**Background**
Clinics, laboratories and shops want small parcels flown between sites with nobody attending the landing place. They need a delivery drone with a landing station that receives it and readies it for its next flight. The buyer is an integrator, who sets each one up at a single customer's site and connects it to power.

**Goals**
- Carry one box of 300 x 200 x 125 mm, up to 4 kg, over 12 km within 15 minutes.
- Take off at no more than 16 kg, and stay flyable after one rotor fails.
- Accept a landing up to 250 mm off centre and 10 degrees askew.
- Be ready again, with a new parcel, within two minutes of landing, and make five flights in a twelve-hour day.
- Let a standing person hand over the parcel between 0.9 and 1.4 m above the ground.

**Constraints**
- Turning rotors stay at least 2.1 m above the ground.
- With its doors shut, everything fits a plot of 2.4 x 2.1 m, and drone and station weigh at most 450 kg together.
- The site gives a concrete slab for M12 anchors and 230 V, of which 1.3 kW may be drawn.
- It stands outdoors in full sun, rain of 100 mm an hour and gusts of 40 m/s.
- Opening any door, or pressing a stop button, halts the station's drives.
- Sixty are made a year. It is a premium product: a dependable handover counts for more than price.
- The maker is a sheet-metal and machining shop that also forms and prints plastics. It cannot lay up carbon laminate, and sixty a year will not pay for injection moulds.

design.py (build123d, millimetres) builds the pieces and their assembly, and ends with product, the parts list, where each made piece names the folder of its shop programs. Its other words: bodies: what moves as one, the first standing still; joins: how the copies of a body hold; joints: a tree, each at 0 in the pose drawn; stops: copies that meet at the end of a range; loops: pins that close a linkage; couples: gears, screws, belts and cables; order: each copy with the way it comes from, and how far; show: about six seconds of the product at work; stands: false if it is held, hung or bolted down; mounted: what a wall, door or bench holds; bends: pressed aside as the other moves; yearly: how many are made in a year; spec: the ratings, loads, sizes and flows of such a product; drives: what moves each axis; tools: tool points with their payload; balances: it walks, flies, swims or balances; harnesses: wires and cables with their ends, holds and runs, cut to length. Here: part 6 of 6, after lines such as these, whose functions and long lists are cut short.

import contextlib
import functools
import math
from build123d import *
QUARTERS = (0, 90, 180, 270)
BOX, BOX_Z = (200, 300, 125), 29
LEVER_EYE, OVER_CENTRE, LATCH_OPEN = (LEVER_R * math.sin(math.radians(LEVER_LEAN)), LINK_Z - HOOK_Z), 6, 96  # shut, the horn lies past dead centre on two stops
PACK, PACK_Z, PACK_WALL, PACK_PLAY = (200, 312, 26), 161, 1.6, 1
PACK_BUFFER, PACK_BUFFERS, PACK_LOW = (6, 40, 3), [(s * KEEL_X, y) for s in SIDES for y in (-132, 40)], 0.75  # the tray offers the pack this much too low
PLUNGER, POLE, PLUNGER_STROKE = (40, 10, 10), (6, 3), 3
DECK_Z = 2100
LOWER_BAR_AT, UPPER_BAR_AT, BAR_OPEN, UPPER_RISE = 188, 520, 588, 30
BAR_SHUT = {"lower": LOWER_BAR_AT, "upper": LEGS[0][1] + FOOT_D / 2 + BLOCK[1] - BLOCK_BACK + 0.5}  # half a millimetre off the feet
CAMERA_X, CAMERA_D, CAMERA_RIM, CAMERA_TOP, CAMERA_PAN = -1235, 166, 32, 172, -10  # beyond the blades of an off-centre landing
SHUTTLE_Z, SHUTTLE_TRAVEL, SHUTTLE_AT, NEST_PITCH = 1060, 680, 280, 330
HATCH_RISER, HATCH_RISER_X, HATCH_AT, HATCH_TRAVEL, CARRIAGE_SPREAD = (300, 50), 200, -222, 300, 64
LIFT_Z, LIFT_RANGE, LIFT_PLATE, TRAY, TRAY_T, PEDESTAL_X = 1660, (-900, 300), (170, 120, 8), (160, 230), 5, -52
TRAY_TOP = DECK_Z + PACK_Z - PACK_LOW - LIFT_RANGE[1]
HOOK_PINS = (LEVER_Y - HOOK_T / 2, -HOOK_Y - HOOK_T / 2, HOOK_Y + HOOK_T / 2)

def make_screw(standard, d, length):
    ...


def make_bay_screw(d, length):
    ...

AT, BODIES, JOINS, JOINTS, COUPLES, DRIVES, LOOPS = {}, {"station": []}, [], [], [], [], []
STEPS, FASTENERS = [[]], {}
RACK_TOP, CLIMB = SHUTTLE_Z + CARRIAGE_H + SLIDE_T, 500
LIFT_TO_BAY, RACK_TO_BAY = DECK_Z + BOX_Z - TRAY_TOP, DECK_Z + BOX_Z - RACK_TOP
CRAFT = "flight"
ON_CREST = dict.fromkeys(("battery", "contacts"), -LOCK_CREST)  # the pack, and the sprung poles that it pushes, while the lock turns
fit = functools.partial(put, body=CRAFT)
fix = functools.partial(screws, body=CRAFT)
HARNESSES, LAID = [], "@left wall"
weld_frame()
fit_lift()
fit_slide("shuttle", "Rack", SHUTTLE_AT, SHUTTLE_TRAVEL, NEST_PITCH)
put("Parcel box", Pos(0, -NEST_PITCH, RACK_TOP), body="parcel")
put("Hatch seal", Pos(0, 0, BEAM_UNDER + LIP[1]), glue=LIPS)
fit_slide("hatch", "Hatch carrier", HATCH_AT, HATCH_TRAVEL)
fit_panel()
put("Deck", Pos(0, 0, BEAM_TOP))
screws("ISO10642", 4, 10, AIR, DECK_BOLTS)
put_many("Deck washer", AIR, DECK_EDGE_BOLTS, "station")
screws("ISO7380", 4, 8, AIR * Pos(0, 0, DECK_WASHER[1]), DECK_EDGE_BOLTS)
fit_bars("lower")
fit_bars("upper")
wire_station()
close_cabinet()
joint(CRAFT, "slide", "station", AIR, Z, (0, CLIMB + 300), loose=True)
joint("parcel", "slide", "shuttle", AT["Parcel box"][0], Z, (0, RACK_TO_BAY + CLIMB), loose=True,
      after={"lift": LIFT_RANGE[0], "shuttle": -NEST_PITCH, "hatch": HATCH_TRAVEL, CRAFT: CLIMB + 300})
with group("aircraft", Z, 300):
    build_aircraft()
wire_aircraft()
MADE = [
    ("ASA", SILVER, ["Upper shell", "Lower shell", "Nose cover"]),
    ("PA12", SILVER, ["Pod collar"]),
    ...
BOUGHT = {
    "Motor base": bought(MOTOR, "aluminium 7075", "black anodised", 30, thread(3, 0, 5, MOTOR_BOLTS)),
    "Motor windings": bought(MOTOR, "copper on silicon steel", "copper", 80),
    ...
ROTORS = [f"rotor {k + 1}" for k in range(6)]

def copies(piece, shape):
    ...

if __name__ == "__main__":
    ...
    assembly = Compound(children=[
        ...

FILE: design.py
        *copies("Countersunk screw M3x6", make_bay_screw(3, 6)),  # Countersunk screw M3x6
        *copies("Countersunk tapping screw 2.9x9.5", make_bay_screw(2.9, 9.5)),  # Countersunk tapping screw 2.9x9.5
        *copies("Tapping screw 2.9x13", make_screw("TAPPING", 2.9, 13)),  # Tapping screw 2.9x13
        *copies("Button screw M3x6", make_screw("ISO7380", 3, 6)),  # Button screw M3x6
        *copies("Tapping screw 2.9x9.5", make_screw("TAPPING", 2.9, 9.5)),  # Tapping screw 2.9x9.5
        *copies("Button screw M4x8", make_screw("ISO7380", 4, 8)),  # Button screw M4x8
        *copies("Cap screw M4x45", make_screw("ISO4762", 4, 45)),  # Cap screw M4x45
        *copies("Cap screw M4x60", make_screw("ISO4762", 4, 60)),  # Cap screw M4x60
        *copies("Cap screw M5x50", make_screw("ISO4762", 5, 50)),  # Cap screw M5x50
        *copies("Tapping screw 4.2x16", make_screw("TAPPING", 4.2, 16)),  # Tapping screw 4.2x16
        *copies("Tapping screw 4.2x9.5", make_screw("TAPPING", 4.2, 9.5)),  # Tapping screw 4.2x9.5
        *copies("Button screw M5x12", make_screw("ISO7380", 5, 12)),  # Button screw M5x12
        *copies("Button screw M5x16", make_screw("ISO7380", 5, 16)),  # Button screw M5x16
        *copies("Button screw M4x20", make_screw("ISO7380", 4, 20)),  # Button screw M4x20
        *copies("Button screw M3x8", make_screw("ISO7380", 3, 8)),  # Button screw M3x8
        *copies("Button screw M3x4", make_screw("ISO7380", 3, 4)),  # Button screw M3x4
        *copies("Cap screw M3x40", make_screw("ISO4762", 3, 40)),  # Cap screw M3x40
        *copies("Cap screw M3x14", make_screw("ISO4762", 3, 14)),  # Cap screw M3x14
        *copies("Button screw M3x25", make_screw("ISO7380", 3, 25)),  # Button screw M3x25
        *copies("Cap screw M6x20", make_screw("ISO4762", 6, 20)),  # Cap screw M6x20
        *copies("Cap screw M6x45", make_screw("ISO4762", 6, 45)),  # Cap screw M6x45
        *copies("Tapping screw 2.9x6.5", make_screw("TAPPING", 2.9, 6.5)),  # Tapping screw 2.9x6.5
        *copies("Tapping screw 2.9x16", make_screw("TAPPING", 2.9, 16)),  # Tapping screw 2.9x16
    ])

product = {
    "name": "Six-rotor delivery drone on its automatic station",
    "yearly": 60,
    "pieces": {**{name: {"folder": name.lower().replace(" ", "_"), "material": material, "finish": finish} for material, finish, names in MADE for name in names},
               **BOUGHT, **{name: {"bought": size[0], "finish": "stainless steel"} for name, size in FASTENERS.items()}},
    "bodies": BODIES,
    "joins": JOINS,
    "joints": sorted(JOINTS, key=lambda j: (j["on"] != "station", j["on"] != CRAFT)),
    "stops": [{"joint": "cargo latch", "at": 0, "between": ["Servo horn-1", "Servo bridge-1"]}],
    "bends": [[pad, "Lower plate-1"] for pad in ("Contact seal-1", *(f"Pack buffer-{k + 1}" for k in range(len(PACK_BUFFERS))))],
    "loops": LOOPS,
    "couples": COUPLES,
    "drives": DRIVES,
    "tools": [{"on": "Hook-1", "at": [BOX[0] / 2 - 4, HOOK_PINS[1], DECK_Z + BOX_Z], "payload_kg": 4}, {"on": "Tray-1", "at": [0, 0, TRAY_TOP], "payload_kg": 7}],
    "balances": True,  # the aircraft flies
    "stands": False,
    "mounted": [f"Leveller-{k + 1}" for k in range(len(QUARTERS))],  # the station's feet are anchored
    "harnesses": HARNESSES,
    "order": STEPS[0],
    "show": [{"move": {"upper bar": BAR_SHUT["upper"] - UPPER_BAR_AT, "hatch": HATCH_TRAVEL, "cargo latch": LATCH_OPEN, "camera pan": -CAMERA_PAN}, "seconds": 0.7},
             {"move": {"lift": LIFT_RANGE[1], **ON_CREST}, "seconds": 0.3},
             {"move": {"battery key": 90, "battery lock": 90}, "seconds": 0.15},
             {"move": {"lift": LIFT_RANGE[1] + PACK_LOW - PACK_Z, "battery": PACK_Z, "contacts": PLUNGER_STROKE / 2}, "seconds": 0.25},
             {"move": {"lift": LIFT_RANGE[1], **ON_CREST}, "seconds": 0.25},
             {"move": {"battery key": 0, "battery lock": 0}, "seconds": 0.15},
             {"move": {"lift": LIFT_RANGE[0], "battery": 0, "contacts": 0}, "seconds": 0.6},
             {"move": {"shuttle": -NEST_PITCH}, "seconds": 0.3},
             {"move": {"lift": LIFT_TO_BAY - RACK_TO_BAY}, "seconds": 0.1},
             {"move": {"lift": LIFT_TO_BAY, "parcel": RACK_TO_BAY}, "seconds": 0.7},
             {"move": {"cargo latch": 0}, "seconds": 0.2},
             {"move": {"lift": 0}, "seconds": 0.2},
             {"move": {"hatch": 0, "upper bar": BAR_OPEN - UPPER_BAR_AT, "lower bar": BAR_OPEN - LOWER_BAR_AT}, "seconds": 0.8},
             {"move": dict.fromkeys(ROTORS, 540), "seconds": 0.5},
             {"move": {**dict.fromkeys(ROTORS, 3240), CRAFT: CLIMB, "parcel": RACK_TO_BAY + CLIMB, "camera tilt": 30}, "seconds": 1.5, "steady": True}],
    "spec": {"grams": 350000,  # an estimate: 10 kg of aircraft with its battery, the rest station
             "volts": 230, "watts": 1300},
}
